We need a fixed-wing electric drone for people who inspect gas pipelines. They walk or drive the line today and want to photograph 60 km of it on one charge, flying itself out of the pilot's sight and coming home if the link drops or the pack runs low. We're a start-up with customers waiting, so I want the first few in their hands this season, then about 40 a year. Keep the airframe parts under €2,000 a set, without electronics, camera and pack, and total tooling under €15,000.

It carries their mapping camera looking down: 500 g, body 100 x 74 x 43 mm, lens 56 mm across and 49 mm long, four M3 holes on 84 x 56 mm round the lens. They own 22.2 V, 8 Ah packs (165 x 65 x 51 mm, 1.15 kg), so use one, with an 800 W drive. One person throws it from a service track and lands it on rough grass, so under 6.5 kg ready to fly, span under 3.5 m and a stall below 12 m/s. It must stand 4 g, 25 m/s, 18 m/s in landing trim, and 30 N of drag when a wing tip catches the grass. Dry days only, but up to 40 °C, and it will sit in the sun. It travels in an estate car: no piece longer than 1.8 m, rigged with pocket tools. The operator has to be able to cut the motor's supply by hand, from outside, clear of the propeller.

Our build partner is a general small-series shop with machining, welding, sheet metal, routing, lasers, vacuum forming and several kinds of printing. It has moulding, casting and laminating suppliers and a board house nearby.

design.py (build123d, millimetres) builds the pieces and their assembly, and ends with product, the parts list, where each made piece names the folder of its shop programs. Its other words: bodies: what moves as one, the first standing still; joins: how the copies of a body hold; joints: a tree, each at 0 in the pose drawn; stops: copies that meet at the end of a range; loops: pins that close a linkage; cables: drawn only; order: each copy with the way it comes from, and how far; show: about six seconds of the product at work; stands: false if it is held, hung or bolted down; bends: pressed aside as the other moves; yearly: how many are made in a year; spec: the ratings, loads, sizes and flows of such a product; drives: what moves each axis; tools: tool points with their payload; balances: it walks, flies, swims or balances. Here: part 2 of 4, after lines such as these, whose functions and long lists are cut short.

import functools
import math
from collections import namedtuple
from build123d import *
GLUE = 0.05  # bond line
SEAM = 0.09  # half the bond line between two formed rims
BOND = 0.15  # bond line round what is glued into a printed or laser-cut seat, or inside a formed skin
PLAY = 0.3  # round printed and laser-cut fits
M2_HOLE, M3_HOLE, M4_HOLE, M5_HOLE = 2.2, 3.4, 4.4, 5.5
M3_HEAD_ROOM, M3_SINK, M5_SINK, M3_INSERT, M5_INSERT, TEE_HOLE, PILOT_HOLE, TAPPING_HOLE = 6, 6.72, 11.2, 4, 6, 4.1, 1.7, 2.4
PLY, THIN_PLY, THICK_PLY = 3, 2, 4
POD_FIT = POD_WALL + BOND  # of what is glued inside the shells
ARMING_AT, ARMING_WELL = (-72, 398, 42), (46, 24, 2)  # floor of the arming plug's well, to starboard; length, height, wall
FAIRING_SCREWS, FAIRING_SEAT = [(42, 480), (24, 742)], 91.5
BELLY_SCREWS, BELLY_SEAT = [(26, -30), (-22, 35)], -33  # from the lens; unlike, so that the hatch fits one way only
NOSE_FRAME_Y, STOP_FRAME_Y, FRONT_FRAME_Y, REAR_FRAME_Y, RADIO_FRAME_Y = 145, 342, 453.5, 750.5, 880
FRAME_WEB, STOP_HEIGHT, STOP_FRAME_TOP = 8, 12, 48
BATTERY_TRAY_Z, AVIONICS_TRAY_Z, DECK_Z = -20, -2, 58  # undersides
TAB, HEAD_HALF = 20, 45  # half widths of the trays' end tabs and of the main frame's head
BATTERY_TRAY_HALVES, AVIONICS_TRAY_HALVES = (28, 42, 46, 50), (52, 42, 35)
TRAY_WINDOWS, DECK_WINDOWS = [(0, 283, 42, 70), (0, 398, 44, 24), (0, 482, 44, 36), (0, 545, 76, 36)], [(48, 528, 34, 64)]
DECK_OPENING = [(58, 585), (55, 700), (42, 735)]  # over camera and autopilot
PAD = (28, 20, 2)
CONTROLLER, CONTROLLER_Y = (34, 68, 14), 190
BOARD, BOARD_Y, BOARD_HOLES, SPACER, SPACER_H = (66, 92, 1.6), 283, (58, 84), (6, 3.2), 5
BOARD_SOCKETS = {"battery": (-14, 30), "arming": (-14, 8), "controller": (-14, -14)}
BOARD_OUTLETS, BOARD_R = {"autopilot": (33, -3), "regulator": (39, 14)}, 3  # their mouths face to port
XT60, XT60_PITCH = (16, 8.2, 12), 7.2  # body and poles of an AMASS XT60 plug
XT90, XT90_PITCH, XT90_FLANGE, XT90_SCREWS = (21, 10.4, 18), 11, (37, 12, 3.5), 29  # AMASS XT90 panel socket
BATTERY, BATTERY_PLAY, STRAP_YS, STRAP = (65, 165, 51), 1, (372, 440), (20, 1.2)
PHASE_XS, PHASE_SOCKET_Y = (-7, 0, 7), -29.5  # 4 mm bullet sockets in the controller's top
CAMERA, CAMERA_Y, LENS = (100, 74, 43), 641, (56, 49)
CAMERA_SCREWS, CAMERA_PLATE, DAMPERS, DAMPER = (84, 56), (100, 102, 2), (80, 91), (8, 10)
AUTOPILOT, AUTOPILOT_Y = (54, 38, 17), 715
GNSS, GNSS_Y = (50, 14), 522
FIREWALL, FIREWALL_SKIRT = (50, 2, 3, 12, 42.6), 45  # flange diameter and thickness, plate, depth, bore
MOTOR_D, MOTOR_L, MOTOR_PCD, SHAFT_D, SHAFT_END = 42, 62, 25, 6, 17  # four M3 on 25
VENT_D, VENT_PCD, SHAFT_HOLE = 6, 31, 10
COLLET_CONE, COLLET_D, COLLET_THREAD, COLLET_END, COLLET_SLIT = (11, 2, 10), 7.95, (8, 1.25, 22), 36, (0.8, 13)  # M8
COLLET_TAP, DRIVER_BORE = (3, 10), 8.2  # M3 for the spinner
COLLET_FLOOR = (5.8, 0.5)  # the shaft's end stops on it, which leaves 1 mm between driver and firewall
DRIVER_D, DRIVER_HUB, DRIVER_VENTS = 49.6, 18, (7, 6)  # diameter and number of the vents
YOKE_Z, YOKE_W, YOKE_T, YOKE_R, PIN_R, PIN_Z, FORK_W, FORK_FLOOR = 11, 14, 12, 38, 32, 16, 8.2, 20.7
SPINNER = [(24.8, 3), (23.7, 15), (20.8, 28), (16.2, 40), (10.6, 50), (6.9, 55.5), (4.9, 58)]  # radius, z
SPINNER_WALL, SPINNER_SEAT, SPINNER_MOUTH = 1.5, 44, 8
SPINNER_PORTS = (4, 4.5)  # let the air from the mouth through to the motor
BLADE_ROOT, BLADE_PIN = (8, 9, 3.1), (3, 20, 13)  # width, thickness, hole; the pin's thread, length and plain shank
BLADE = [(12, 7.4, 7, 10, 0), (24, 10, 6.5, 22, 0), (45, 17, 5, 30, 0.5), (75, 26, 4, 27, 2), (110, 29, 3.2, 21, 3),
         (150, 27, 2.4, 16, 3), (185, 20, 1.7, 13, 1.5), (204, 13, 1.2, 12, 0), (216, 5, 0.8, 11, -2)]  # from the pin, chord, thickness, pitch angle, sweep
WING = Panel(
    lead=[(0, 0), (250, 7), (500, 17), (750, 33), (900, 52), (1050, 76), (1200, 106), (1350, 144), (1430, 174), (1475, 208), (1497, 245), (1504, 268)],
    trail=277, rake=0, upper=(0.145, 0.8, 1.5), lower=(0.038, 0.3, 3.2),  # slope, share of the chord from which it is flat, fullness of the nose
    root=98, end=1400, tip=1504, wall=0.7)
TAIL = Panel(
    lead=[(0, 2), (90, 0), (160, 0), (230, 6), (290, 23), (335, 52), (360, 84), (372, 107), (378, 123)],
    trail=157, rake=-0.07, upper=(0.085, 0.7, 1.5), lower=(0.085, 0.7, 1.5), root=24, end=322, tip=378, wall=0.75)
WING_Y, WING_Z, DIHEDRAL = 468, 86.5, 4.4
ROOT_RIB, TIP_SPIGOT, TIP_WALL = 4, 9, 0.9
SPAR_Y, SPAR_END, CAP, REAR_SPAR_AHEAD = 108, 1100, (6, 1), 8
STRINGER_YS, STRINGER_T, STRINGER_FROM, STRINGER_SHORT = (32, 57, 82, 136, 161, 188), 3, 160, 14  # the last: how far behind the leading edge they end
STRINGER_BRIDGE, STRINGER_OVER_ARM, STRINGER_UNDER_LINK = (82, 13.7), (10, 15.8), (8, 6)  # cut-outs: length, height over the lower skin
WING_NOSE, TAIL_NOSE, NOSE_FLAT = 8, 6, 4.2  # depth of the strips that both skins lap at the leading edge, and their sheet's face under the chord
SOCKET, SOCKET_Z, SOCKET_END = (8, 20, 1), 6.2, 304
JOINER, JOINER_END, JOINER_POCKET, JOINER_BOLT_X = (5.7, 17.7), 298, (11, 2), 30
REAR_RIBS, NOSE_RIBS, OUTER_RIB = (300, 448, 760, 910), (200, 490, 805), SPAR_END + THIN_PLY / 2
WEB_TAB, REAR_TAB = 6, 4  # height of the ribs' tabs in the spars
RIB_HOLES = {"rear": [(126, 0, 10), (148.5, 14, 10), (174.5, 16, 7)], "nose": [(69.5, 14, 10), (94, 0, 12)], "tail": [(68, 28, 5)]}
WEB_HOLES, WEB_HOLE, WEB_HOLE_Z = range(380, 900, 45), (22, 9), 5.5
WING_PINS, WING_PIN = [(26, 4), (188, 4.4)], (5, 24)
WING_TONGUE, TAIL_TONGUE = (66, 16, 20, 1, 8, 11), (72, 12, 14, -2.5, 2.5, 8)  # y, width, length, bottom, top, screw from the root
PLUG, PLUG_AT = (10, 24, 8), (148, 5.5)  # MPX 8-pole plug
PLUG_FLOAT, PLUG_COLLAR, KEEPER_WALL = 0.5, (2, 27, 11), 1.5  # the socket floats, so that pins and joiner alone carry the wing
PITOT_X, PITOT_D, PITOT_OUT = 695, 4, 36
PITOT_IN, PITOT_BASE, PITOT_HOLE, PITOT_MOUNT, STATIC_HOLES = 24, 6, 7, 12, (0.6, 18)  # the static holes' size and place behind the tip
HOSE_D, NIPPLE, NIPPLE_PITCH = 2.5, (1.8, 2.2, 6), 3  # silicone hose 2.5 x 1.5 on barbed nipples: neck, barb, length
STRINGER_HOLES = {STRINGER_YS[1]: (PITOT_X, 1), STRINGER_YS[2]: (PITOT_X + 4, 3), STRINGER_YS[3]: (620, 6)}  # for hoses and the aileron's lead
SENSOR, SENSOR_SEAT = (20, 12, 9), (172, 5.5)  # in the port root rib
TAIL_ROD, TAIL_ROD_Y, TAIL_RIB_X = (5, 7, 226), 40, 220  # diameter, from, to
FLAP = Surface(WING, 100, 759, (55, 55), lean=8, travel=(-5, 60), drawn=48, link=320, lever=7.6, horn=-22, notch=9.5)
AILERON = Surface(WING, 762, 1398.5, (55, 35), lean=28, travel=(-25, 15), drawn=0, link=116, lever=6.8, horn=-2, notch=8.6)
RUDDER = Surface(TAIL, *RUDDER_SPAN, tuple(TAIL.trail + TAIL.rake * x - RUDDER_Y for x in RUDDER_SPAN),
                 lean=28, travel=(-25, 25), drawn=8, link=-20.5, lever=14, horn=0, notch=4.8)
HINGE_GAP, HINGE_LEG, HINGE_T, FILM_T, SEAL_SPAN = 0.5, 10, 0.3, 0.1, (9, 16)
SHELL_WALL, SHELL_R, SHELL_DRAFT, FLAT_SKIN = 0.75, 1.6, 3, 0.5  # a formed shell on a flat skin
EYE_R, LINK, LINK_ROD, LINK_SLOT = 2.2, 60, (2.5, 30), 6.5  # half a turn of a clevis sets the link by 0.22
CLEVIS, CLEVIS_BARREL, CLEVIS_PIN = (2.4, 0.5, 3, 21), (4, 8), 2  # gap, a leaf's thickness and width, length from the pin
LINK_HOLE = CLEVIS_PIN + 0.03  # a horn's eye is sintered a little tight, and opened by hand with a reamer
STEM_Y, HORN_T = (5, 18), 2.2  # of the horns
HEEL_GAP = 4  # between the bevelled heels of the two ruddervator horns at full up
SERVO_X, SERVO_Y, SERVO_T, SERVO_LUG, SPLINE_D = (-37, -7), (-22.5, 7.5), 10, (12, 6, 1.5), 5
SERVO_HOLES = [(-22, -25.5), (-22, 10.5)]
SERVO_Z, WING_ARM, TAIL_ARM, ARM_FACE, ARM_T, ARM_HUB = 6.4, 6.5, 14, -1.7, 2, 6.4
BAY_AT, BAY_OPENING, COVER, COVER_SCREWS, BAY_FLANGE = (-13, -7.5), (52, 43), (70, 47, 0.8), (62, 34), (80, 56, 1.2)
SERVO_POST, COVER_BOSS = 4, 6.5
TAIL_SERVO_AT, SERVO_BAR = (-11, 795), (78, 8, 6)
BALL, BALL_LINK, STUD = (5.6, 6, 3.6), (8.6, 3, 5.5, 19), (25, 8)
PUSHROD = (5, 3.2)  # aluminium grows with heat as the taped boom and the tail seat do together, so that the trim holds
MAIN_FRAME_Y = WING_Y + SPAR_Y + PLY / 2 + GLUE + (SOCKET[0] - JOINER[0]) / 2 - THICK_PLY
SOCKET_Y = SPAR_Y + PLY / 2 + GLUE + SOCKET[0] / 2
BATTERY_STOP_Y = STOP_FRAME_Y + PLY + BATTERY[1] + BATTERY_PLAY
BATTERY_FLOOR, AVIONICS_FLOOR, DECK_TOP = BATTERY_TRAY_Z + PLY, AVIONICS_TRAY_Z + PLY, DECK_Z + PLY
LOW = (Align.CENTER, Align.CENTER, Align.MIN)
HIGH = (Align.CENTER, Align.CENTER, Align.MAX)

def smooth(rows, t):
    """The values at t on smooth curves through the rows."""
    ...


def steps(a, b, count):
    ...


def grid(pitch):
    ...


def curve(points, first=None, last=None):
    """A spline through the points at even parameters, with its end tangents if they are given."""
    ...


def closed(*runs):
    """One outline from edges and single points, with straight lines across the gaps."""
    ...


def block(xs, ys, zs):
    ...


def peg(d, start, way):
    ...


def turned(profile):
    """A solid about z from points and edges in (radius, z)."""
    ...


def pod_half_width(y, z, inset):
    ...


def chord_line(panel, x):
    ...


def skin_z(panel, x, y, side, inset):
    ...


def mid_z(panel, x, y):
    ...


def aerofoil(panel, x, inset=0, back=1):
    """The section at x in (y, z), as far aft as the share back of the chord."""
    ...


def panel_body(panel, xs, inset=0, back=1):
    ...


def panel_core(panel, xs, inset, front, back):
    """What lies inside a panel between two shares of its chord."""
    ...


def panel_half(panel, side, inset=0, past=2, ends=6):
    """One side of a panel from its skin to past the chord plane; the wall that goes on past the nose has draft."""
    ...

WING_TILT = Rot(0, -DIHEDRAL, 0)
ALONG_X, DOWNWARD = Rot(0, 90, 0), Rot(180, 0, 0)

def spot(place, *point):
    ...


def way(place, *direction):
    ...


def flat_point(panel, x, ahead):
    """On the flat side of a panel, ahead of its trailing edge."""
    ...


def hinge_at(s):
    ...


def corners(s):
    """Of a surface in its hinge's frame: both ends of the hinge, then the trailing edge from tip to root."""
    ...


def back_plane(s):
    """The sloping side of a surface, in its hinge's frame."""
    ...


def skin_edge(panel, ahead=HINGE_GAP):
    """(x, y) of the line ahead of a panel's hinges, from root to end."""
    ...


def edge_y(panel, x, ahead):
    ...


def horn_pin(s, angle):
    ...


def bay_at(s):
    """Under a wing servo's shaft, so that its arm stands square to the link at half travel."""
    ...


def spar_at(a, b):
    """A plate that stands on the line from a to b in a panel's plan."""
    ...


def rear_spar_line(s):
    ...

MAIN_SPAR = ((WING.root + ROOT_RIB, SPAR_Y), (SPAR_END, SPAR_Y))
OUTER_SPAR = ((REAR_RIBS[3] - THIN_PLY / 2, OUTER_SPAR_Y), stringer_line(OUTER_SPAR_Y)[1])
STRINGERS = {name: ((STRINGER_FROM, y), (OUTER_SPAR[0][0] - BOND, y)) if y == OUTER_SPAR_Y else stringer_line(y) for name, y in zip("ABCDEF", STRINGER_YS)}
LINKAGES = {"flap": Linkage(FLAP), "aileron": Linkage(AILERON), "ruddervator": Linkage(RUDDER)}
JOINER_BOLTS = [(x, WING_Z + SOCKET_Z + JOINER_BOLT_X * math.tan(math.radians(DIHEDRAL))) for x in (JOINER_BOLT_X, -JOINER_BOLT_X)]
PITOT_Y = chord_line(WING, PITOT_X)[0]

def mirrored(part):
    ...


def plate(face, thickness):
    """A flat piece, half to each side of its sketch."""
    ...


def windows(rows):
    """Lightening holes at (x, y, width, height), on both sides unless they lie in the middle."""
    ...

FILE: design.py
def make_battery_stop():
    """Stands in a slot of the tray, behind the battery."""
    with BuildSketch() as stop:
        RectangleRounded(BATTERY[0], STOP_HEIGHT, 1.5, align=(Align.CENTER, Align.MIN))
        Rectangle(2 * TAB, 2 * PLY + 2)
    return plate(stop.sketch, PLY)


def both_sides(points):
    return closed(*points, *[(-x, y) for x, y in reversed(points)])


def make_battery_tray():
    a, b, c, d = BATTERY_TRAY_HALVES
    nose, stop, front = NOSE_FRAME_Y + PLY, STOP_FRAME_Y + PLY, FRONT_FRAME_Y + PLY
    with BuildSketch() as tray:
        add(Face(both_sides([(TAB, NOSE_FRAME_Y), (TAB, nose), (a, nose), (b, BOARD_Y - BOARD[1] / 2), (b, stop), (c, stop), (c, front), (d, front),
                             (d, MAIN_FRAME_Y), (TAB, MAIN_FRAME_Y), (TAB, MAIN_FRAME_Y + THICK_PLY)])))
        with Locations(*[(x, BOARD_Y + y) for x, y in grid(BOARD_HOLES)]):
            Circle(TEE_HOLE / 2, mode=Mode.SUBTRACT)
        with Locations(*[(hand * (BATTERY[0] + STRAP[1]) / 2, y) for hand in (1, -1) for y in STRAP_YS]):
            RectangleRounded(3, STRAP[0] + 2, 1, mode=Mode.SUBTRACT)
        with Locations(*[(hand * (CONTROLLER[0] + STRAP[1]) / 2, CONTROLLER_Y) for hand in (1, -1)]):
            RectangleRounded(3, 7, 1, mode=Mode.SUBTRACT)
        with Locations((0, BATTERY_STOP_Y + PLY / 2)):
            Rectangle(2 * TAB + PLAY, PLY + PLAY, mode=Mode.SUBTRACT)
        add(windows(TRAY_WINDOWS), mode=Mode.SUBTRACT)
    return plate(tray.sketch, PLY)


def make_avionics_tray():
    a, b, c = AVIONICS_TRAY_HALVES
    first, (x, y) = MAIN_FRAME_Y + THICK_PLY, TAIL_SERVO_AT
    with BuildSketch() as tray:
        add(Face(both_sides([(TAB, MAIN_FRAME_Y), (TAB, first), (a, first), (a, REAR_FRAME_Y), (b, REAR_FRAME_Y), (b, y + 15), (c, RADIO_FRAME_Y),
                             (TAB, RADIO_FRAME_Y), (TAB, RADIO_FRAME_Y + PLY)])))
        with Locations((0, CAMERA_Y)):
            Circle(LENS[0] / 2 + 4, mode=Mode.SUBTRACT)
            with Locations(*grid(DAMPERS)):
                Circle(M3_HOLE / 2, mode=Mode.SUBTRACT)
            with Locations(*BELLY_SCREWS):
                Circle(TEE_HOLE / 2, mode=Mode.SUBTRACT)
        for hand in (1, -1):
            with Locations((hand * (x + (SERVO_X[0] - 1) / 2), y + sum(SERVO_Y) / 2)):
                Rectangle(3 - SERVO_X[0], SERVO_Y[1] - SERVO_Y[0] + 2 * PLAY, mode=Mode.SUBTRACT)
            with Locations(*[(hand * (x + u), y + v) for u, v in SERVO_HOLES]):
                Circle(TAPPING_HOLE / 2, mode=Mode.SUBTRACT)
    return plate(tray.sketch, PLY)


def make_servo_bar():
    """Under the tray; it takes one screw of each tail servo."""
    x = TAIL_SERVO_AT[0] + SERVO_HOLES[0][0]
    with BuildPart() as bar:
        with Locations((0, SERVO_BAR[1] / 2 - SERVO_LUG[1] / 2 + PLAY)):
            Box(*SERVO_BAR, align=HIGH)
        with Locations((x, 0), (-x, 0)):
            Hole(PILOT_HOLE / 2, SERVO_BAR[2])
    return bar.part


def make_deck():
    front, back = FRONT_FRAME_Y + PLY, REAR_FRAME_Y
    edge = [(min(pod_half_width(y, z, POD_FIT) for z in (DECK_Z, DECK_TOP)), y) for y in steps(front, back, 10)]
    with BuildSketch() as deck:
        add(Face(closed(curve(edge), curve([(-x, y) for x, y in reversed(edge)]))))
        add(Face(both_sides([(HEAD_HALF + PLAY, MAIN_FRAME_Y - GLUE), (HEAD_HALF + PLAY, DECK_OPENING[0][1]), *DECK_OPENING])), mode=Mode.SUBTRACT)
        with Locations(*[(hand * x, y) for x, y in FAIRING_SCREWS for hand in (1, -1)]):
            Circle(TEE_HOLE / 2, mode=Mode.SUBTRACT)
        add(windows(DECK_WINDOWS), mode=Mode.SUBTRACT)
    return plate(deck.sketch, PLY)


# ================================================================ Wing and tail panels

def skin(panel, side, tilt=Location(), bays=()):
    """A formed skin from the leading edge to the hinge line."""
    edge = skin_edge(panel)
    plan = Face(closed((panel.root + SEAM, -5), (panel.root + SEAM, edge[0].Y), *edge[1:], (panel.end, -5)))
    rim = GLUE if panel is WING else SEAM
    with BuildPart() as part:
        add(tilt * (panel_half(panel, side) & Solid.extrude(plan.moved(Pos(0, 0, side * rim)), (0, 0, side * 30))))
        add(tilt * panel_half(panel, side, panel.wall, 3, 8), mode=Mode.SUBTRACT)
        for bay in bays:
            add(tilt * bay, mode=Mode.SUBTRACT)
    return part.part


def bay_outline(s):
    """The cover's opening in the wing's plan."""
    place = bay_at(s) * Pos(*BAY_AT)
    with BuildSketch(Plane((*tuple(place.position)[:2], 0), x_dir=way(place, 1, 0, 0).project_to_plane(Plane.XY))) as outline:
        RectangleRounded(COVER[0] + 2 * PLAY, COVER[1] + 2 * PLAY, 4 + PLAY)
    return outline.sketch.face()


@functools.cache
def wing_skin(side):
    bays = [Solid.extrude(bay_outline(s), (0, 0, -20)) for s in (FLAP, AILERON)] if side < 0 else []
    return skin(WING, side, WING_TILT, bays)


def with_pitot_hole(part):
    with BuildPart() as holed:
        add(part)
        add(WING_TILT * peg(PITOT_HOLE, (PITOT_X, PITOT_Y - 2, 0), (0, 8, 0)), mode=Mode.SUBTRACT)
    return holed.part


def make_upper_skin_left():
    return with_pitot_hole(wing_skin(1))


def make_lower_skin_left():
    return with_pitot_hole(wing_skin(-1))


def make_upper_skin_right():
    return mirrored(wing_skin(1))


def make_lower_skin_right():
    return mirrored(wing_skin(-1))


def make_tail_skin_a():
    """Under the starboard panel and on top of the port one."""
    return skin(TAIL, 1)


def make_tail_skin_b():
    return skin(TAIL, -1)


def tip(panel, back):
    """A hollow cap with a spigot that goes in between the skins; printed apart from them."""
    start, length = panel.end + SEAM, panel.tip - panel.end
    with BuildPart() as cap:
        add(panel_body(panel, steps(start, panel.tip, 12)))
        add(panel_core(panel, steps(panel.end - TIP_SPIGOT, start + 1, 2), bond_inset(panel), 0.05, back))
        add(panel_core(panel, steps(panel.end - TIP_SPIGOT - 1, start + 3, 2), bond_inset(panel) + TIP_WALL, 0.08, back - 0.04), mode=Mode.SUBTRACT)
        add(panel_core(panel, steps(start + 2, start + 0.6 * length, 6), TIP_WALL, 0.04, 0.8), mode=Mode.SUBTRACT)
    return cap.part


def bond_inset(panel):
    return panel.wall + BOND


@functools.cache
def make_wing_tip_left():
    return tip(WING, 0.66)


def make_wing_tip_right():
    return mirrored(make_wing_tip_left())


def make_tail_tip():
    return tip(TAIL, 0.6)


def spar_z(panel, x, y, thickness, side, deeper=0):
    """How far up (1) or down (-1) a plate that stands along the span reaches there."""
    return side * (min(side * skin_z(panel, x, y + dy, side, bond_inset(panel)) for dy in (-thickness / 2, thickness / 2)) - deeper)


def spar_edge(panel, line, thickness, side, deeper=0):
    """The top or bottom edge of a plate on that line, in the plate's own sketch."""
    a, b = Vector(line[0]), Vector(line[1])
    points = [(a + (b - a) * t, (b - a).length * t) for t in steps(0, 1, 24)]
    return curve([(run, spar_z(panel, p.X, p.Y, thickness, side, deeper)) for p, run in points])


def spar_face(panel, line, thickness, deeper=0):
    return Face(closed(spar_edge(panel, line, thickness, 1, deeper), spar_edge(panel, line, thickness, -1, deeper).reversed()))


def make_spar_web():
    """With a mortise for each rib's tab, and a tenon for the outer rib"""
    first = MAIN_SPAR[0][0]
    with BuildSketch() as web:
        add(spar_face(WING, MAIN_SPAR, CAP[0], CAP[1]))
        with Locations((SPAR_END - first, mid_z(WING, OUTER_RIB, SPAR_Y))):
            Rectangle(2 * THIN_PLY, WEB_TAB)
        with Locations(*[(x - first, mid_z(WING, x, SPAR_Y)) for x in (*REAR_RIBS[1:], *NOSE_RIBS)]):
            Rectangle(THIN_PLY + PLAY, WEB_TAB + PLAY, mode=Mode.SUBTRACT)
        with Locations(*[(x - first, WEB_HOLE_Z) for x in WEB_HOLES]):
            SlotOverall(*WEB_HOLE, mode=Mode.SUBTRACT)
    return plate(web.sketch, PLY)


def spar_cap(side):
    """Pultruded carbon strip, as it lies bent along the web"""
    return plate(Face(closed(spar_edge(WING, MAIN_SPAR, CAP[0], side), spar_edge(WING, MAIN_SPAR, CAP[0], side, CAP[1]).reversed())), CAP[0])


def half_lapped(line, thickness, deeper=0):
    """A strip from skin to skin, slotted from below where it crosses a rib."""
    (first, y), (last, _) = line
    ribs = [x for x in (NOSE_RIBS if y < SPAR_Y else (*REAR_RIBS, OUTER_RIB)) if first < x < last]
    with BuildSketch() as strip:
        add(spar_face(WING, line, thickness, deeper))
        with Locations(*[(x - first, mid_z(WING, x, y)) for x in ribs]):
            Rectangle(THIN_PLY + PLAY, 30, align=(Align.CENTER, Align.MAX), mode=Mode.SUBTRACT)
    return strip.sketch


def make_outer_spar():
    return plate(half_lapped(OUTER_SPAR, PLY), PLY)


def stringer(name):
    """Cut a little deep, so that it touches both skins; it bridges the servo frames and passes under the links"""
    (first, y), _ = line = STRINGERS[name]
    floor = flat_point(WING, first, WING.trail - y).Z
    with BuildSketch() as strip:
        add(half_lapped(line, STRINGER_T, -BOND))
        for bay in (bay_at(FLAP), bay_at(AILERON)):
            frame, arm = spot(bay, *BAY_AT), bay.position
            for at, (length, height), reach in ((frame, STRINGER_BRIDGE, BAY_FLANGE[1] / 2), (arm, STRINGER_OVER_ARM, 2 * WING_ARM)):
                if abs(y - at.Y) < reach:
                    with Locations((at.X - first, floor + height)):
                        Rectangle(length, 30, align=(Align.CENTER, Align.MAX), mode=Mode.SUBTRACT)
            if y > arm.Y:
                with Locations((spot(bay, 0, y - arm.Y).X - first, floor + STRINGER_UNDER_LINK[1])):
                    Rectangle(STRINGER_UNDER_LINK[0], 30, align=(Align.CENTER, Align.MIN), mode=Mode.SUBTRACT)
        if y in STRINGER_HOLES:
            with Locations(Vector(STRINGER_HOLES[y]) - Vector(first, 0)):
                SlotOverall(*WEB_HOLE, mode=Mode.SUBTRACT)
    return plate(strip.sketch, STRINGER_T)


def make_stringer_a():
    return stringer("A")


def make_stringer_b():
    return stringer("B")


def make_stringer_c():
    return stringer("C")


def make_stringer_d():
    return stringer("D")


def make_stringer_e():
    return stringer("E")


def make_stringer_f():
    return stringer("F")


def nose_back(panel, x):
    return chord_line(panel, x)[0] + (WING_NOSE if panel is WING else TAIL_NOSE)


def nose_span(panel):
    return panel.root + ROOT_RIB + GLUE, panel.end - TIP_SPIGOT - PLAY


def nose_line(panel, first, last):
    """(x, y) along the back of a nose strip."""
    return [(x, nose_back(panel, x)) for x in steps(first, last, round((last - first) / 10))]


def nose_strip(panel, first, last):
    """It fills the leading edge: both skins are glued down on it, and it holds their edges in line"""
    with BuildPart() as strip:
        add(panel_body(panel, [x for x, _ in nose_line(panel, first, last)], bond_inset(panel), 0.9))
        with BuildSketch(Plane.XY.offset(-NOSE_FLAT)):
            add(Face(closed(curve(nose_line(panel, first - 2, last + 2)), (last + 2, -5), (first - 2, -5))))
        extrude(amount=20, dir=(0, 0, 1), mode=Mode.INTERSECT)
    return strip.part


# In the port wing the pitot's mount stands between two lengths
INNER_NOSE, OUTER_NOSE = (nose_span(WING)[0], PITOT_X - PITOT_MOUNT / 2 - GLUE), (PITOT_X + PITOT_MOUNT / 2 + GLUE, nose_span(WING)[1])


def make_inner_nose_strip_left():
    return nose_strip(WING, *INNER_NOSE)


def make_outer_nose_strip_left():
    return nose_strip(WING, *OUTER_NOSE)


def make_nose_strip_right():
    return mirrored(nose_strip(WING, *nose_span(WING)))


def make_tail_nose_strip():
    return nose_strip(TAIL, *nose_span(TAIL))


def rear_spar(s):
    """With a mortise for each rib's tab, and in the wing a notch for the link"""
    line = rear_spar_line(s)
    ribs = {FLAP.start: REAR_RIBS[:3], AILERON.start: (*REAR_RIBS[2:], OUTER_RIB), RUDDER.start: (TAIL_RIB_X,)}[s.start]
    with BuildSketch() as spar:
        add(spar_face(s.panel, line, THIN_PLY))
        for x in ribs:
            y = edge_y(s.panel, x, REAR_SPAR_AHEAD)
            with Locations((spot(spar_at(*line).inverse(), x, y, 0).X, mid_z(s.panel, x, y))):
                Rectangle(THIN_PLY + PLAY, REAR_TAB + PLAY, mode=Mode.SUBTRACT)
        if s.panel is WING:
            link = spot(spar_at(*line).inverse() * hinge_at(s), s.link, -REAR_SPAR_AHEAD, 3.8)
            with Locations((link.X, link.Y + 10)):
                RectangleRounded(LINK_SLOT, 20, 1, mode=Mode.SUBTRACT)
    return plate(spar.sketch, THIN_PLY)


def make_flap_spar():
    return rear_spar(FLAP)


def make_aileron_spar():
    return rear_spar(AILERON)


def make_tail_spar():
    return rear_spar(RUDDER)


def rib(panel, x, front, back, holes):
    """The part of a section between front and back, with lightening holes at (y, length, height),
    a tab for the rear spar if it reaches that far, and a slot from above for each stringer"""
    rear = edge_y(panel, x, REAR_SPAR_AHEAD)
    with BuildSketch() as outline:
        add(Face(aerofoil(panel, x + THIN_PLY / 2, bond_inset(panel), 0.9)))
        with Locations(((front + back) / 2, 0)):
            Rectangle(back - front, 60, mode=Mode.INTERSECT)
        if back == rib_end(panel, x):
            with Locations((rear - THIN_PLY / 2, mid_z(panel, x, rear))):
                Rectangle(2 * THIN_PLY, REAR_TAB)
        for y in [y for y in STRINGER_YS if panel is WING and front + STRINGER_T < y < back]:
            with Locations((y, mid_z(panel, x, y) - BOND)):
                Rectangle(STRINGER_T + PLAY, 30, align=(Align.CENTER, Align.MIN), mode=Mode.SUBTRACT)
        for y, length, height in holes:
            with Locations((y, mid_z(panel, x, y))):
                SlotOverall(length, height, mode=Mode.SUBTRACT) if length > height else Circle(height / 2, mode=Mode.SUBTRACT)
    return outline.sketch


def rib_nose(panel, x):
    return nose_back(panel, x + THIN_PLY / 2) + GLUE


def rib_end(panel, x):
    return min(edge_y(panel, x + dx, REAR_SPAR_AHEAD) for dx in (-1, 1)) - THIN_PLY / 2 - GLUE


def half_rib(x, side):
    """Ahead of the spar web (-1) or behind it (1), with a tab through the web and a notch for each cap."""
    web = SPAR_Y + side * (PLY / 2 + GLUE)
    with BuildSketch() as outline:
        add(rib(WING, x, web, rib_end(WING, x), RIB_HOLES["rear"]) if side > 0 else rib(WING, x, rib_nose(WING, x), web, RIB_HOLES["nose"]))
        with Locations((SPAR_Y + side * PLY / 2, mid_z(WING, x, SPAR_Y))):
            Rectangle(2 * PLY, WEB_TAB)
        with Locations(*[(SPAR_Y, spar_z(WING, x, SPAR_Y, CAP[0], up, CAP[1] + BOND) + 5 * up) for up in (1, -1)]):
            Rectangle(CAP[0] + PLAY, 10, mode=Mode.SUBTRACT)
    return plate(outline.sketch, THIN_PLY)


def make_socket_rib():
    """Its fork holds the outer end of the joiner's socket."""
    x = REAR_RIBS[0]
    with BuildSketch() as outline:
        add(rib(WING, x, SPAR_Y + CAP[0] / 2 + BOND, rib_end(WING, x), RIB_HOLES["rear"]))
        with Locations((SOCKET_Y, SOCKET_Z)):
            Rectangle(SOCKET[0] + 2 * GLUE, SOCKET[1] + PLAY, mode=Mode.SUBTRACT)
    return plate(outline.sketch, THIN_PLY)


def make_flap_rib():
    return half_rib(REAR_RIBS[1], 1)


def make_middle_rib():
    return half_rib(REAR_RIBS[2], 1)


def make_aileron_rib():
    return half_rib(REAR_RIBS[3], 1)


def make_inner_nose_rib():
    return half_rib(NOSE_RIBS[0], -1)


def make_middle_nose_rib():
    return half_rib(NOSE_RIBS[1], -1)


def make_outer_nose_rib():
    return half_rib(NOSE_RIBS[2], -1)


def make_outer_rib():
    """It takes the main spar's tenon, and ties it to the outer spar."""
    with BuildSketch() as outline:
        add(rib(WING, OUTER_RIB, rib_nose(WING, OUTER_RIB), rib_end(WING, OUTER_RIB), []))
        with Locations((SPAR_Y, mid_z(WING, OUTER_RIB, SPAR_Y))):
            Rectangle(PLY + PLAY, WEB_TAB + PLAY, mode=Mode.SUBTRACT)
    return plate(outline.sketch, THIN_PLY)


def make_tail_rib():
    holes = [(TAIL_ROD_Y, 0, TAIL_ROD[0] + 2 * BOND), *RIB_HOLES["tail"]]
    return plate(rib(TAIL, TAIL_RIB_X, rib_nose(TAIL, TAIL_RIB_X), rib_end(TAIL, TAIL_RIB_X), holes), THIN_PLY)


def root_rib(panel, tongue, insert_d):
    """The rib that closes a panel's root, with the tongue that the panel's screw holds"""
    y, width, length, bottom, top, screw = tongue
    with BuildPart() as part:
        add(panel_body(panel, (panel.root, panel.root + ROOT_RIB), bond_inset(panel), 0.9))
        split(bisect_by=Plane.XZ.offset(-edge_y(panel, panel.root + ROOT_RIB, HINGE_GAP)))
        add(block((panel.root - length, panel.root + 1), (y - width / 2, y + width / 2), (bottom, top)))
        chamfer(part.faces().sort_by(Axis.X)[0].edges(), 0.8)
        with Locations((panel.root - screw, y, top)):
            Hole(insert_d / 2, top - bottom)
    return part.part


@functools.cache
def wing_root_rib():
    with BuildPart() as part:
        add(root_rib(WING, WING_TONGUE, M5_INSERT))
        with BuildSketch(Plane.YZ.offset(WING.root)):
            with Locations(*WING_PINS):
                Circle(4.5)
        extrude(amount=WING_PIN[1] / 2 + 2)
        with BuildSketch(Plane.YZ.offset(WING.root)):
            with Locations(*WING_PINS):
                Circle(WING_PIN[0] / 2 + BOND)
            with Locations((SOCKET_Y, SOCKET_Z)):
                Rectangle(SOCKET[0] + 2 * BOND, SOCKET[1] + 2 * BOND)
            with Locations(PLUG_AT):
                Rectangle(PLUG[1] + 2 * BOND, PLUG[2] + 2 * BOND)
        extrude(amount=WING_PIN[1] / 2, mode=Mode.SUBTRACT)
    return part.part


def make_root_rib_left():
    """With a sleeve from which the airspeed sensor can be drawn."""
    with BuildPart() as part:
        add(wing_root_rib())
        for wall, mode in ((1.5, Mode.ADD), (0, Mode.SUBTRACT)):
            with BuildSketch(Plane.YZ.offset(WING.root)):
                with Locations(SENSOR_SEAT):
                    Rectangle(SENSOR[1] + 2 * (BOND + wall), SENSOR[2] + 2 * (BOND + wall))
            extrude(amount=WING_PIN[1] / 2, mode=mode)
    return part.part


def make_root_rib_right():
    return mirrored(wing_root_rib())


def make_tail_root_rib():
    with BuildPart() as part:
        add(root_rib(TAIL, TAIL_TONGUE, M3_INSERT))
        add(peg(TAIL_ROD[0] + 3, (TAIL.root, TAIL_ROD_Y, 0), (12, 0, 0)))
        add(peg(TAIL_ROD[0] + 2 * BOND, (TAIL.root, TAIL_ROD_Y, 0), (12, 0, 0)), mode=Mode.SUBTRACT)
    return part.part


def make_joiner_socket():
    with BuildPart() as tube:
        with BuildSketch(Plane.YZ):
            Rectangle(SOCKET[0], SOCKET[1])
            Rectangle(SOCKET[0] - 2 * SOCKET[2], SOCKET[1] - 2 * SOCKET[2], mode=Mode.SUBTRACT)
        extrude(amount=SOCKET_END - WING.root)
    return tube.part


def joiner_point(run, off, hand=1):
    """In the joiner's sketch: along a leg from the middle, and above the leg's centre line."""
    p = Vector(run, SOCKET_Z + off).rotate(Axis.Z, DIHEDRAL)
    return Vector(hand * p.X, p.Y)


JOINER_HOLE = 4.2
JOINER_POCKETS = ((46, 88), (108, JOINER_END - 12))  # along each leg


def make_joiner():
    half, lead = JOINER[1] / 2, 1.5
    leg = [joiner_point(*p) for p in ((JOINER_END - 4, half), (JOINER_END, half - lead), (JOINER_END, lead - half), (JOINER_END - 4, -half))]
    rise = 1 / math.cos(math.radians(DIHEDRAL))
    with BuildPart() as joiner:
        with BuildSketch():
            add(Face(closed((0, (SOCKET_Z + half) * rise), *leg, (0, (SOCKET_Z - half) * rise), *[(-p.X, p.Y) for p in reversed(leg)])))
            with Locations(*[(x, z - WING_Z) for x, z in JOINER_BOLTS]):
                Circle(JOINER_HOLE / 2, mode=Mode.SUBTRACT)
        extrude(amount=JOINER[0] / 2, dir=(0, 0, 1), both=True)
        for face in (JOINER[0] / 2 - JOINER_POCKET[1], -JOINER[0] / 2):
            with BuildSketch(Plane.XY.offset(face)):
                for hand in (1, -1):
                    for first, last in JOINER_POCKETS:
                        with Locations(joiner_point((first + last) / 2, 0, hand)):
                            SlotOverall(last - first, JOINER_POCKET[0], rotation=hand * DIHEDRAL)
            extrude(amount=JOINER_POCKET[1], mode=Mode.SUBTRACT)
    return joiner.part


def make_pitot_mount():
    """The probe can be drawn out of it forward, on the slack of its hoses"""
    with BuildPart() as mount:
        add(panel_body(WING, (PITOT_X - PITOT_MOUNT / 2, PITOT_X + PITOT_MOUNT / 2), bond_inset(WING), 0.9))
        split(bisect_by=Plane.XZ.offset(-PITOT_Y - PITOT_IN))
        add(peg(PITOT_BASE + 2 * BOND, (PITOT_X, PITOT_Y - 1, 0), (0, PITOT_IN + 2, 0)), mode=Mode.SUBTRACT)
    return mount.part


def make_servo_frame():
    floor = WING.wall + GLUE
    lug = SERVO_Z + SERVO_LUG[2] / 2
    with BuildPart() as frame:
        with BuildSketch(Plane.XY.offset(floor)):
            RectangleRounded(*BAY_FLANGE[:2], 6)
        extrude(amount=BAY_FLANGE[2])
        with BuildSketch(Plane.XY.offset(floor)):
            RectangleRounded(BAY_OPENING[0] + 3, BAY_OPENING[1] + 3, 3)
        extrude(amount=5)
        with Locations(*[(*at, floor) for at in grid(COVER_SCREWS)]):
            Box(8, 6, COVER_BOSS, align=LOW)
        with BuildSketch():
            RectangleRounded(*BAY_OPENING, 1.5)
        extrude(amount=10, mode=Mode.SUBTRACT)
        for hand in (1, -1):  # a post over each of the servo's lugs; the frame is symmetric and serves either wing
            y = hand * (SERVO_Y[1] - SERVO_Y[0] + SERVO_LUG[1]) / 2
            x = SERVO_HOLES[0][0] - BAY_AT[0]
            with Locations((x, hand * (BAY_OPENING[1] + SERVO_POST) / 2, floor)):
                Box(SERVO_LUG[0], SERVO_POST, lug + 6 - floor, align=LOW)
            with Locations((x, y + hand * 0.7, lug)):
                Box(SERVO_LUG[0], 6.6, 6, align=LOW)
            with Locations((x, y, lug + 6)):
                Hole(PILOT_HOLE / 2, 6)
        with Locations(*[(*at, floor + COVER_BOSS) for at in grid(COVER_SCREWS)]):
            Hole(PILOT_HOLE / 2, COVER_BOSS)
    return frame.part


def make_servo_cover():
    with BuildSketch() as cover:
        RectangleRounded(*COVER[:2], 4)
        with Locations(*grid(COVER_SCREWS)):
            Circle(TAPPING_HOLE / 2, mode=Mode.SUBTRACT)
    return plate(cover.sketch, COVER[2])

# ================================================================ Control surfaces

def shell_body(s, inset=0):
    """The wedge of a control surface, run on past its rim and its trailing edge."""
    root, far, tip_edge, root_edge = corners(s)

    def wall(a, b, lean, back=0.0):
        """The plane over the line from a to b that leans to its left."""
        return Plane(Location(Plane(a + Vector(0, 0, FLAT_SKIN), x_dir=b - a)) * Pos(0, back) * Rot(90 - lean, 0, 0))

    with BuildPart() as wedge:
        add(block((-20, far.X + 20), (-20, 80), (-4 - inset, 20)))
        for side in (back_plane(s), wall(root, far, s.lean, HINGE_GAP), wall(far, tip_edge, SHELL_DRAFT), wall(root_edge, root, SHELL_DRAFT)):
            split(bisect_by=side.offset(-inset), keep=Keep.BOTTOM)
        split(bisect_by=wall(tip_edge, root_edge, 0, -4 - inset), keep=Keep.BOTTOM)
        open_edges = wedge.faces().sort_by(Axis.Z)[0].edges() + wedge.faces().sort_by(Axis.Y)[-1].edges()
        fillet([edge for edge in wedge.edges() if edge not in open_edges], SHELL_R - inset)
    return wedge.part.solid()


def horn_notch(s):
    """(xs, ys) of the notch through which the horn leaves the shell."""
    if s is RUDDER:
        return (-3, 4), (STEM_Y[0] - 0.3, STEM_Y[1] + 0.3)
    half = LINK_SLOT / 2
    return (s.link - half, s.link + half), (-2, 4 + s.notch * math.tan(math.radians(s.lean)))


@functools.cache
def surface_shell(s_name):
    s = LINKAGES[s_name].s
    _, _, tip_edge, root_edge = corners(s)
    with BuildPart() as shell:
        add(shell_body(s))
        add(shell_body(s, SHELL_WALL), mode=Mode.SUBTRACT)
        split(bisect_by=Plane.XY.offset(FLAT_SKIN + SEAM))
        split(bisect_by=Plane(spar_at(root_edge, tip_edge)))
        add(block(*horn_notch(s), (0, 20)), mode=Mode.SUBTRACT)
    return shell.part


def make_flap_shell_left():
    return surface_shell("flap")


def make_flap_shell_right():
    return mirrored(surface_shell("flap"))


def make_aileron_shell_left():
    return surface_shell("aileron")


def make_aileron_shell_right():
    return mirrored(surface_shell("aileron"))


def make_ruddervator_shell_right():
    return surface_shell("ruddervator")


def make_ruddervator_shell_left():
    return mirrored(surface_shell("ruddervator"))


def flat_skin(s):
    with BuildSketch() as outline:
        add(Face(closed(*corners(s))))
        split(bisect_by=Plane.XZ.offset(-HINGE_GAP), keep=Keep.BOTTOM)
    return plate(outline.sketch, FLAT_SKIN)


def make_flap_skin():
    return flat_skin(FLAP)


def make_aileron_skin():
    return flat_skin(AILERON)


def make_ruddervator_skin():
    return flat_skin(RUDDER)


def wing_horn(s):
    """A rib inside the surface, with a blade that reaches forward to the clevis"""
    pin = horn_pin(s, 0)
    with BuildPart() as horn:
        add(shell_body(s, SHELL_WALL + 3 * GLUE).moved(Pos(-s.link, 0, 0)) & block((-12, 12), (0, 30), (FLAT_SKIN, 20)))
        with GridLocations(13, 1, 2, 1):
            add(block((-3.5, 3.5), (10, 31), (0, 20)), mode=Mode.SUBTRACT)
        with BuildSketch(Plane.YZ):
            with Locations((pin.Y, pin.Z)):
                Circle(EYE_R)
            Polygon((3, 1.5), (9, 1.5), (9, s.notch - 0.5), align=None)
            make_hull()
            with Locations((pin.Y, pin.Z)):
                Circle(LINK_HOLE / 2, mode=Mode.SUBTRACT)
        extrude(amount=HORN_T / 2, both=True)
    return horn.part


def make_flap_horn():
    return wing_horn(FLAP)


def make_aileron_horn():
    return wing_horn(AILERON)


def tangent_web(centre, radius, a, b):
    """The face that joins a boss to the straight foot from a to b."""
    def touch(foot, hand):
        arm = Vector(foot) - Vector(centre)
        return Vector(centre) + arm.normalized().rotate(Axis.Z, hand * math.degrees(math.acos(radius / arm.length))) * radius

    return Face(closed(a, b, touch(b, 1), touch(a, -1)))


@functools.cache
def make_ruddervator_horn_right():
    face, top = RUDDER.link + BALL[1] / 2, RUDDER.notch - 0.3
    full_up = LINKAGES["ruddervator"].hinge * Rot(-RUDDER.travel[1], 0, 0)
    with BuildPart() as horn:
        add(shell_body(RUDDER, SHELL_WALL + 3 * GLUE) & block((-5, 18), (0, 24), (FLAT_SKIN, 20)))
        add(block((face, 6), STEM_Y, (FLAT_SKIN + PLAY, top)))
        with BuildSketch(Plane.YZ.offset(face)):
            with Locations((0, RUDDER.lever)):
                Circle(3.4)
            add(tangent_web((0, RUDDER.lever), 3.4, (STEM_Y[0] - 2, FLAT_SKIN + PLAY), (STEM_Y[1], FLAT_SKIN + PLAY)))
            with Locations((0, RUDDER.lever)):
                Circle((M2_HOLE + BOND) / 2, mode=Mode.SUBTRACT)
        extrude(amount=HORN_T)
        split(bisect_by=Plane(full_up.inverse() * Plane.YZ.offset(-HEEL_GAP / 2).location), keep=Keep.BOTTOM)
    return horn.part


def make_ruddervator_horn_left():
    return mirrored(make_ruddervator_horn_right())


def film_length(s):
    return round(corners(s)[1].X) - 4


def hinge_radius(s):
    return HINGE_GAP / math.tan(math.radians(s.drawn / 2))


def hinge_strip(s):
    """The elastic hinge: woven aramid tape, its legs bonded under both skins and its middle left dry"""
    def side(z):
        start, end = (-HINGE_GAP - HINGE_LEG, z), Vector(HINGE_GAP + HINGE_LEG, z).rotate(Axis.Z, -s.drawn)
        if not s.drawn:
            return [start, end]
        return [start, Edge.make_circle(hinge_radius(s) + z, Plane((-HINGE_GAP, -hinge_radius(s))), 90 - s.drawn, 90).reversed(), end]

    inner = [run.reversed() if isinstance(run, Edge) else run for run in reversed(side(-HINGE_T))]
    with BuildPart() as strip:
        extrude(Plane.YZ * Face(closed(*side(0), *inner)), film_length(s) / 2, both=True)
    return strip.part


def make_flap_hinge():
    return hinge_strip(FLAP)


def make_aileron_hinge():
    return hinge_strip(AILERON)


def make_ruddervator_hinge():
    return hinge_strip(RUDDER)


def gap_seal(s):
    with BuildSketch() as strip:
        Rectangle(film_length(s), sum(SEAL_SPAN))
    return plate(strip.sketch, FILM_T)


def make_flap_seal():
    return gap_seal(FLAP)


def make_aileron_seal():
    return gap_seal(AILERON)


def seal_at(s):
    back = back_plane(s)
    a, b = (Vector(p.X, p.Y + (SEAL_SPAN[1] - SEAL_SPAN[0]) / 2, 10).project_to_plane(back) for p in corners(s)[:2])
    return Location(Plane((a + b) / 2, x_dir=b - a, z_dir=back.z_dir).offset(FILM_T / 2 + 0.02))


def make_clevis():
    """y runs from the pin to the tapped barrel; one leaf carries the pin, and the other springs over its end."""
    gap, leaf, width, length = CLEVIS
    barrel, tapped_length = CLEVIS_BARREL
    with BuildPart() as clevis:
        with BuildSketch(Plane.XY.offset(gap / 2), Plane.XY.offset(-gap / 2 - leaf)):
            Circle(EYE_R)
            Rectangle(width, length - tapped_length + 2, align=(Align.CENTER, Align.MIN))
        extrude(amount=leaf)
        Cylinder(CLEVIS_PIN / 2, gap)
        add(peg(barrel, (0, length, 0), (0, -tapped_length, 0)))
        add(peg(LINK_ROD[0], (0, length, 0), (0, -tapped_length, 0)), mode=Mode.SUBTRACT)
    return clevis.part


# ================================================================ Propeller drive

def firewall_skirt():
    """(radius, z) from the skirt's lead-in to the flange's rim."""
    d, flange, _, depth, _ = FIREWALL
    r = FIREWALL_SKIRT / 2
    return [(r - 0.4, -depth), (r, 0.4 - depth), (r, -flange), (d / 2, -flange)]


def make_firewall():
    d, _, thickness, depth, bore = FIREWALL
    with BuildPart() as firewall:
        with BuildSketch(Plane.XZ):
            Polygon((SHAFT_HOLE / 2, 0), (d / 2, 0), *firewall_skirt()[::-1], (bore / 2, -depth), (bore / 2, -thickness), (SHAFT_HOLE / 2, -thickness), align=None)
        revolve(axis=Axis.Z)
        with PolarLocations(MOTOR_PCD / 2, 4):
            CounterSinkHole(M3_HOLE / 2, M3_SINK / 2, thickness, 90)
        with PolarLocations(VENT_PCD / 2, 4, 45):
            Hole(VENT_D / 2, thickness)
    return firewall.part


def collet_profile():
    """(radius, z) from the thread's tip to the mouth."""
    big, start, end = COLLET_CONE
    r, thread_from = COLLET_THREAD[0] / 2, COLLET_THREAD[2]
    return [(r - 0.8, COLLET_END), (r, COLLET_END - 0.8), (r, thread_from), (COLLET_D / 2, thread_from - 1), (COLLET_D / 2, end), (big / 2, start)]


def make_collet():
    big, start, _ = COLLET_CONE
    with BuildPart() as collet:
        with BuildSketch(Plane.XZ):
            Polygon((0, COLLET_END), *collet_profile(), (0, start), align=None)
        revolve(axis=Axis.Z)
        with Locations((0, 0, start)):
            Cylinder(COLLET_FLOOR[0] / 2, SHAFT_END - start, align=LOW, mode=Mode.SUBTRACT)
            Cylinder(SHAFT_D / 2, SHAFT_END - COLLET_FLOOR[1] - start, align=LOW, mode=Mode.SUBTRACT)
            Box(COLLET_SLIT[0], 2 * big, COLLET_SLIT[1], align=LOW, mode=Mode.SUBTRACT)
        with Locations((0, 0, COLLET_END)):
            Cylinder(COLLET_TAP[0] / 2, COLLET_TAP[1], align=HIGH, mode=Mode.SUBTRACT)
    return collet.part


def driver_profile():
    """(radius, z) from the mouth of the taper round the outside, and back through the bore."""
    big, start, end = COLLET_CONE
    base, spigot, taper = SPINNER[0][1], SPINNER[0][0] - SPINNER_WALL - 0.3, (big - COLLET_D) / 2 / (end - start)
    return [(big / 2 + taper * (start - 1), 1), (DRIVER_D / 2, 1), (DRIVER_D / 2, base), (spigot, base), (spigot, base + 1.5), (DRIVER_HUB / 2, base + 1.5),
            (DRIVER_HUB / 2, YOKE_Z), (DRIVER_BORE / 2, YOKE_Z), (DRIVER_BORE / 2, end - (DRIVER_BORE - COLLET_D) / 2 / taper)]


def make_driver():
    with BuildPart() as driver:
        with BuildSketch(Plane.XZ):
            Polygon(*driver_profile(), align=None)
        revolve(axis=Axis.Z)
        with PolarLocations(VENT_PCD / 2, DRIVER_VENTS[1]):
            Hole(DRIVER_VENTS[0] / 2)
    return driver.part


FORK_FROM, FORK_R = PIN_R - BLADE_ROOT[1] / 2 - 2.5, 2.5


def make_yoke():
    with BuildPart() as yoke:
        with BuildSketch(Plane.XY.offset(YOKE_Z)):
            RectangleRounded(YOKE_W, 2 * YOKE_R, 1.5)
            Circle(COLLET_THREAD[0] / 2, mode=Mode.SUBTRACT)
        extrude(amount=YOKE_T)
        with BuildSketch(Plane.XY.offset(YOKE_Z)):  # forks; their floors stop the blades when they are open
            with Locations((0, FORK_FROM + 10), (0, -FORK_FROM - 10)):
                RectangleRounded(FORK_W, 20, FORK_R)
        extrude(amount=FORK_FLOOR - YOKE_Z, mode=Mode.SUBTRACT)
        with BuildSketch(Plane.YZ):
            with Locations((PIN_R, PIN_Z), (-PIN_R, PIN_Z)):
                Circle(BLADE_ROOT[2] / 2)
        extrude(amount=YOKE_W, both=True, mode=Mode.SUBTRACT)
    return yoke.part


def make_spinner():
    inner = [(r - SPINNER_WALL * math.hypot(1, (r - ahead[0]) / (ahead[1] - z)), z) for (r, z), ahead in zip(SPINNER[:5], SPINNER[1:])]
    mouth, boss = SPINNER_MOUTH / 2, SPINNER_MOUTH / 2 + SPINNER_WALL
    with BuildPart() as spinner:
        with BuildSketch(Plane.XZ):
            with BuildLine():
                Spline(*SPINNER)
                Polyline(SPINNER[-1], (mouth, SPINNER[-1][1]), (mouth, SPINNER_SEAT), (M3_HOLE / 2, SPINNER_SEAT), (M3_HOLE / 2, COLLET_END + 0.3),
                         (boss, COLLET_END + 0.3), (boss, inner[-1][1]), inner[-1])
                Spline(*inner)
                Line(inner[0], SPINNER[0])
            make_face()
        revolve(axis=Axis.Z)
        Box(YOKE_W + 2 * PLAY, 60, 2 * (YOKE_Z + YOKE_T + 0.5), mode=Mode.SUBTRACT)
        with Locations((0, 0, inner[-1][1])):
            with PolarLocations(mouth, 4):
                Box(2 * SPINNER_WALL + 1, *SPINNER_PORTS, align=HIGH, mode=Mode.SUBTRACT)
    return spinner.part


def make_blade():
    """Moulded carbon; y runs out from the pin, z faces forward when it is open."""
    width, thickness, hole = BLADE_ROOT

    def section(run, chord, depth, pitch, sweep):
        place = Plane(Pos(-sweep, run, 0) * Rot(0, pitch, 0) * Location(Plane.XZ))
        return Wire(Edge.make_ellipse(chord / 2, depth / 2, place))

    with BuildPart() as blade:
        with BuildSketch(Plane.YZ):
            Circle(thickness / 2)
            Rectangle(BLADE[0][0] + 1, thickness, align=(Align.MIN, Align.CENTER))
            Circle(hole / 2, mode=Mode.SUBTRACT)
        extrude(amount=width / 2, both=True)
        add(Solid.make_loft([section(run, *smooth(BLADE, run)) for run in steps(BLADE[0][0], BLADE[-1][0], 17)]))
    return blade.part


# ================================================================ Equipment

def make_stator():
    """Fixed can, bearing tube with two shielded bearings, and winding; z = 0 on the mounting face.
    Air comes in at the front and the side windows, and leaves with the leads at the back."""
    r = MOTOR_D / 2
    with BuildPart() as stator:
        add(turned([(3.05, 0), (r - 0.6, 0), (r, -0.6), (r, -MOTOR_L), (0, -MOTOR_L), (0, 2 - MOTOR_L), (r - 1, 2 - MOTOR_L), (r - 1, -7), (7, -7), (7, -15),
                    (16, -15), (16, -51), (7, -51), (7, -53), (3.05, -53)]))
        with PolarLocations(MOTOR_PCD / 2, 4):
            Hole(1.5, 7)
        with PolarLocations(VENT_PCD / 2, 4, 45):
            Hole(VENT_D / 2, 7)
        with Locations((0, 0, -33)):
            with PolarLocations(13, 12):
                Box(8, 1.5, 36, mode=Mode.SUBTRACT)
        with Locations((0, 0, -12.5)):
            with PolarLocations(r, 6):
                Box(5, 14, 5, mode=Mode.SUBTRACT)
        with Locations((0, 0, 1 - MOTOR_L)):
            with PolarLocations(13, 5, 150, 240, endpoint=True):
                Cylinder(4.5, 2, mode=Mode.SUBTRACT)
    return stator.part


def make_rotor():
    """Bell with its magnets and fan, and shaft."""
    end, r = SHAFT_END + FIREWALL[2], MOTOR_D / 2 - 1.6
    with BuildPart() as rotor:
        add(turned([(0, end), (SHAFT_D / 2 - 0.8, end), (SHAFT_D / 2, end - 0.8), (SHAFT_D / 2, -53.1), (5, -53.1), (5, -55), (16.5, -55), (16.5, -16), (r, -16),
                    (r, 3 - MOTOR_L), (0, 3 - MOTOR_L)]))
        with Locations((0, 0, -54)):
            with PolarLocations(12, 6):
                Hole(3.5, 7)
    return rotor.part


def make_servo_case():
    with BuildPart() as case:
        add(block(SERVO_X, SERVO_Y, (-SERVO_T / 2, SERVO_T / 2)))
        fillet(case.edges().filter_by(Axis.X), 1)
        with Locations(*SERVO_HOLES):
            Box(*SERVO_LUG)
            Cylinder(TAPPING_HOLE / 2, SERVO_LUG[2], mode=Mode.SUBTRACT)
        add(peg(SPLINE_D + 0.1, (SERVO_X[1], 0, 0), (-6.1, 0, 0)), mode=Mode.SUBTRACT)
    return case.part


SPLINE_END = ARM_FACE - 1.5


def make_servo_output():
    with BuildPart() as output:
        add(peg(SPLINE_D, (SERVO_X[1] - 6, 0, 0), (SPLINE_END - SERVO_X[1] + 6, 0, 0)))
        add(peg(2, (SPLINE_END, 0, 0), (-6, 0, 0)), mode=Mode.SUBTRACT)
    return output.part


def arm_hub():
    return peg(ARM_HUB, (SERVO_X[1] + 0.3, 0, 0), (ARM_FACE - SERVO_X[1] - 0.3, 0, 0))


def arm_bore():
    return [peg(SPLINE_D, (SERVO_X[1], 0, 0), (SPLINE_END - SERVO_X[1], 0, 0)), peg(2.2, (SPLINE_END - 1, 0, 0), (4, 0, 0)), peg(4.2, (ARM_FACE, 0, 0), (8, 0, 0))]


def make_wing_arm():
    with BuildPart() as arm:
        add([arm_hub(), peg(ARM_HUB, (ARM_FACE, 0, 0), (ARM_T / 2 - ARM_FACE, 0, 0))])
        with BuildSketch(Plane.YZ):
            SlotCenterPoint((WING_ARM / 2, 0), (WING_ARM, 0), 2 * EYE_R)
            with Locations((WING_ARM, 0)):
                Circle(LINK_HOLE / 2, mode=Mode.SUBTRACT)
        extrude(amount=ARM_T / 2, both=True)
        add(arm_bore(), mode=Mode.SUBTRACT)
    return arm.part


def make_tail_arm():
    with BuildPart() as arm:
        add(arm_hub())
        with BuildSketch(Plane.YZ.offset(ARM_FACE)):
            SlotCenterPoint((TAIL_ARM / 2, 0), (TAIL_ARM, 0), 5.5)
            with Locations((TAIL_ARM, 0)):
                Circle(M2_HOLE / 2, mode=Mode.SUBTRACT)
        extrude(amount=-ARM_T)
        add(arm_bore(), mode=Mode.SUBTRACT)
    return arm.part


def make_ball():
    with BuildPart() as ball:
        Sphere(BALL[0] / 2)
        Cylinder(BALL[2] / 2, BALL[1])
        Cylinder(1.05, BALL[1], mode=Mode.SUBTRACT)
    return ball.part


def make_ball_socket():
    eye, width, shank, length = BALL_LINK
    with BuildPart() as socket:
        Cylinder(eye / 2, width)
        add([block((-2, 2), (0, 8), (-width / 2, width / 2)), peg(shank, (0, 7, 0), (0, length - 7, 0))])
        Sphere(BALL[0] / 2 + 0.04, mode=Mode.SUBTRACT)
        add(peg(3, (0, length, 0), (0, -STUD[1] - 2, 0)), mode=Mode.SUBTRACT)
    return socket.part


def tube(outside, bore, length):
    with BuildPart() as part:
        Cylinder(outside / 2, length, align=LOW)
        if bore:
            Cylinder(bore / 2, length, align=LOW, mode=Mode.SUBTRACT)
    return part.part


ROD_LENGTH = round(LINKAGES["ruddervator"].length - 2 * BALL_LINK[3] - 1)


def make_pushrod():
    return tube(*PUSHROD, ROD_LENGTH)


def make_spacer():
    return tube(*SPACER, SPACER_H)


def make_pad():
    with BuildSketch() as pad:
        RectangleRounded(*PAD[:2], 2)
    return plate(pad.sketch, PAD[2])


def make_camera_plate():
    with BuildSketch() as outline:
        RectangleRounded(*CAMERA_PLATE[:2], 6)
        Circle(LENS[0] / 2 + 2, mode=Mode.SUBTRACT)
        with Locations(*grid(DAMPERS), *grid(CAMERA_SCREWS)):
            Circle(M3_HOLE / 2, mode=Mode.SUBTRACT)
        with Locations((0, 41), (0, -41)):
            SlotOverall(56, 9, mode=Mode.SUBTRACT)
    return plate(outline.sketch, CAMERA_PLATE[2])


def make_power_board():
    with BuildPart() as board:
        with BuildSketch():
            RectangleRounded(*BOARD[:2], BOARD_R)
            with Locations(*grid(BOARD_HOLES)):
                Circle(SPACER[1] / 2, mode=Mode.SUBTRACT)
            for name, at in BOARD_SOCKETS.items():
                with Locations(at):
                    with GridLocations(XT60_PITCH, 1, 2, 1):
                        Circle(1.5 if name == "arming" else 2.25, mode=Mode.SUBTRACT)
        extrude(amount=BOARD[2])
    return board.part


def xt_body(size, height, inset=0):
    """The keyed section of an XT plug, standing on z = 0."""
    with BuildPart() as body:
        Box(size[0] - 2 * inset, size[1] - 2 * inset, height, align=LOW)
        chamfer(body.edges().filter_by(Axis.Z).group_by(Axis.X)[-1], 2.5 - inset / 2)
    return body.part


def xt_male(size, length):
    """The half with the shrouded pins; z = 0 on its mouth."""
    with BuildPart() as half:
        with Locations((0, 0, -length)):
            add(xt_body(size, length))
        with Locations((0, 0, -7)):
            add(xt_body(size, 7, 1), mode=Mode.SUBTRACT)
    return half.part


def xt_female(size, length):
    """The half with the sunk contacts, which is on the side of the supply; z = 0 on the other half's mouth."""
    with BuildPart() as half:
        add(xt_body(size, length))
        with Locations((0, 0, -6.8)):
            add(xt_body(size, 6.8, 0.99))
    return half.part


XT60_MATED, XT60_FOOT, XT90_PROUD = 21, 5, 3  # height of a pair, of the female half's body on the board, and of the arming socket's mouth over its well


def make_arming_socket():
    """z = 0 on its mouth; the flange has two tapped holes."""
    with BuildPart() as socket:
        add(xt_male(XT90, XT90[2]))
        with BuildSketch(Plane.XY.offset(-XT90_PROUD - ARMING_WELL[2])):
            SlotOverall(*XT90_FLANGE[:2])
            Rectangle(XT90[0] - 2, XT90[1] - 1, mode=Mode.SUBTRACT)
            with GridLocations(XT90_SCREWS, 1, 2, 1):
                Circle(1.5, mode=Mode.SUBTRACT)
        extrude(amount=-XT90_FLANGE[2])
    return socket.part


def make_arming_plug():
    """Its wire loop joins the poles, and is what the hand pulls."""
    with BuildPart() as plug:
        add(xt_female(XT90, 10))
        with Locations(Pos(0, 0, 10) * Rot(90, 0, 0)):
            Torus(XT90_PITCH / 2, 2.3)
    return plug.part


def unit(size, radius, sockets=()):
    """A cased unit standing on z = 0, with sockets at (x, y, length, width) in its top."""
    with BuildPart() as case:
        Box(*size, align=LOW)
        fillet(case.edges().filter_by(Axis.Z), radius)
        chamfer(case.edges().group_by(Axis.Z)[-1], 0.8)
        for x, y, length, width in sockets:
            with Locations((x, y, size[2])):
                Box(length, width, 3, align=HIGH, mode=Mode.SUBTRACT)
    return case.part


AUTOPILOT_PORTS = {
    "power": (19, -13), "port wing": (19, -4), "rail": (19, 5), "port tail": (19, 14), "controller": (0, -13), "camera": (0, -4), "receiver": (0, 5), "radio": (0, 14),
    "gnss": (-19, -13), "starboard wing": (-19, -4), "starboard tail": (-19, 14)}


def make_autopilot():
    return unit(AUTOPILOT, 3, [(*at, 11, 4.5) for at in AUTOPILOT_PORTS.values()])


def make_controller():
    with BuildPart() as controller:
        add(unit(CONTROLLER, 2))
        with Locations((0, 0, CONTROLLER[2])):
            with GridLocations(4, 30, 7, 2):  # grooves of the heat sink
                Box(2, 20, 3, align=HIGH, mode=Mode.SUBTRACT)
            with Locations(*[(x, PHASE_SOCKET_Y) for x in PHASE_XS]):
                Hole(2.1, 3)
    return controller.part


def make_gnss():
    with BuildPart() as puck:
        Cylinder(GNSS[0] / 2, GNSS[1], align=LOW)
        fillet(puck.edges().group_by(Axis.Z)[-1], 5)
    return puck.part


def make_camera():
    """z = 0 on the face round the lens, which looks down."""
    with BuildPart() as camera:
        add(unit(CAMERA, 5, [(-30, 26, 11, 4.5), (30, 26, 11, 4.5)]))
        add(turned([(0, 0), (LENS[0] / 2, 0), (LENS[0] / 2, 3 - LENS[1]), (LENS[0] / 2 - 3, -LENS[1]), (20, -LENS[1]), (18, 3 - LENS[1]), (0, 3 - LENS[1])]))
        with Locations(*grid(CAMERA_SCREWS)):
            Cylinder(1.5, 6, align=LOW, mode=Mode.SUBTRACT)
    return camera.part


def make_damper():
    with BuildPart() as damper:
        add(tube(DAMPER[0], 0, DAMPER[1]))
        with Locations((0, 0, 2), (0, 0, DAMPER[1] - 2)):
            Cylinder(1.5, 4, mode=Mode.SUBTRACT)
    return damper.part


def make_strap(inside, width):
    """A loop round a unit and the tray under it; z = 0 on the tray's underside."""
    with BuildPart() as strap:
        with BuildSketch(Plane.XZ):
            with Locations((0, inside[1] / 2)):
                RectangleRounded(inside[0] + 2 * STRAP[1], inside[1] + 2 * STRAP[1], STRAP[1])
                Rectangle(*inside, mode=Mode.SUBTRACT)
        extrude(amount=width / 2, both=True)
    return strap.part


def make_root_plug(male):
    """x = 0 on the mating face; the wing's half has the pins, the fairing's half a collar and a lead-in for each pin."""
    with BuildPart() as plug:
        Box(*PLUG, align=(Align.MIN, Align.CENTER, Align.CENTER))
        if not male:
            with Locations((PLUG[0], 0, 0)):
                Box(*PLUG_COLLAR, align=(Align.MAX, Align.CENTER, Align.CENTER))
        with Locations(Plane.YZ.reverse()):
            with GridLocations(5, 3.5, 4, 2):
                Cylinder(0.6, 5, align=LOW) if male else CounterSinkHole(0.6, 1.3, 6, 90)
    return plug.part


def nipple():
    """For a hose; it stands on z = 0."""
    neck, barb, length = NIPPLE
    return turned([(0.5, 0), (neck / 2, 0), (neck / 2, length - 2.5), (barb / 2, length - 2.5), (0.75, length), (0.5, length)])


def make_pitot():
    """z runs forward from the base; the tip's bore leads to one nipple, the ring of static holes to the other."""
    length, r = PITOT_OUT + PITOT_IN, PITOT_D / 2
    with BuildPart() as probe:
        add(turned([(0, 0), (PITOT_BASE / 2, 0), (PITOT_BASE / 2, PITOT_IN - 2), (r, PITOT_IN - 1), (r, length - 3), (1, length), (0.6, length),
                    (0.6, length - 10), (0, length - 10)]))
        with Locations(*[Pos(0, 0, length - STATIC_HOLES[1]) * Rot(0, 0, turn) * ALONG_X * Pos(0, 0, r) for turn in range(0, 360, 90)]):
            Hole(STATIC_HOLES[0] / 2, 0.8)
        with Locations(DOWNWARD):
            with GridLocations(1, NIPPLE_PITCH, 1, 2):
                add(nipple())
    return probe.part


SENSOR_NIPPLES = [(SENSOR[0] / 2, 3, SENSOR[2] / 2 + up * NIPPLE_PITCH / 2) for up in (1, -1)]


def make_airspeed_sensor():
    with BuildPart() as sensor:
        add(unit(SENSOR, 1))
        with Locations(*[Pos(at) * ALONG_X for at in SENSOR_NIPPLES]):
            add(nipple())
    return sensor.part
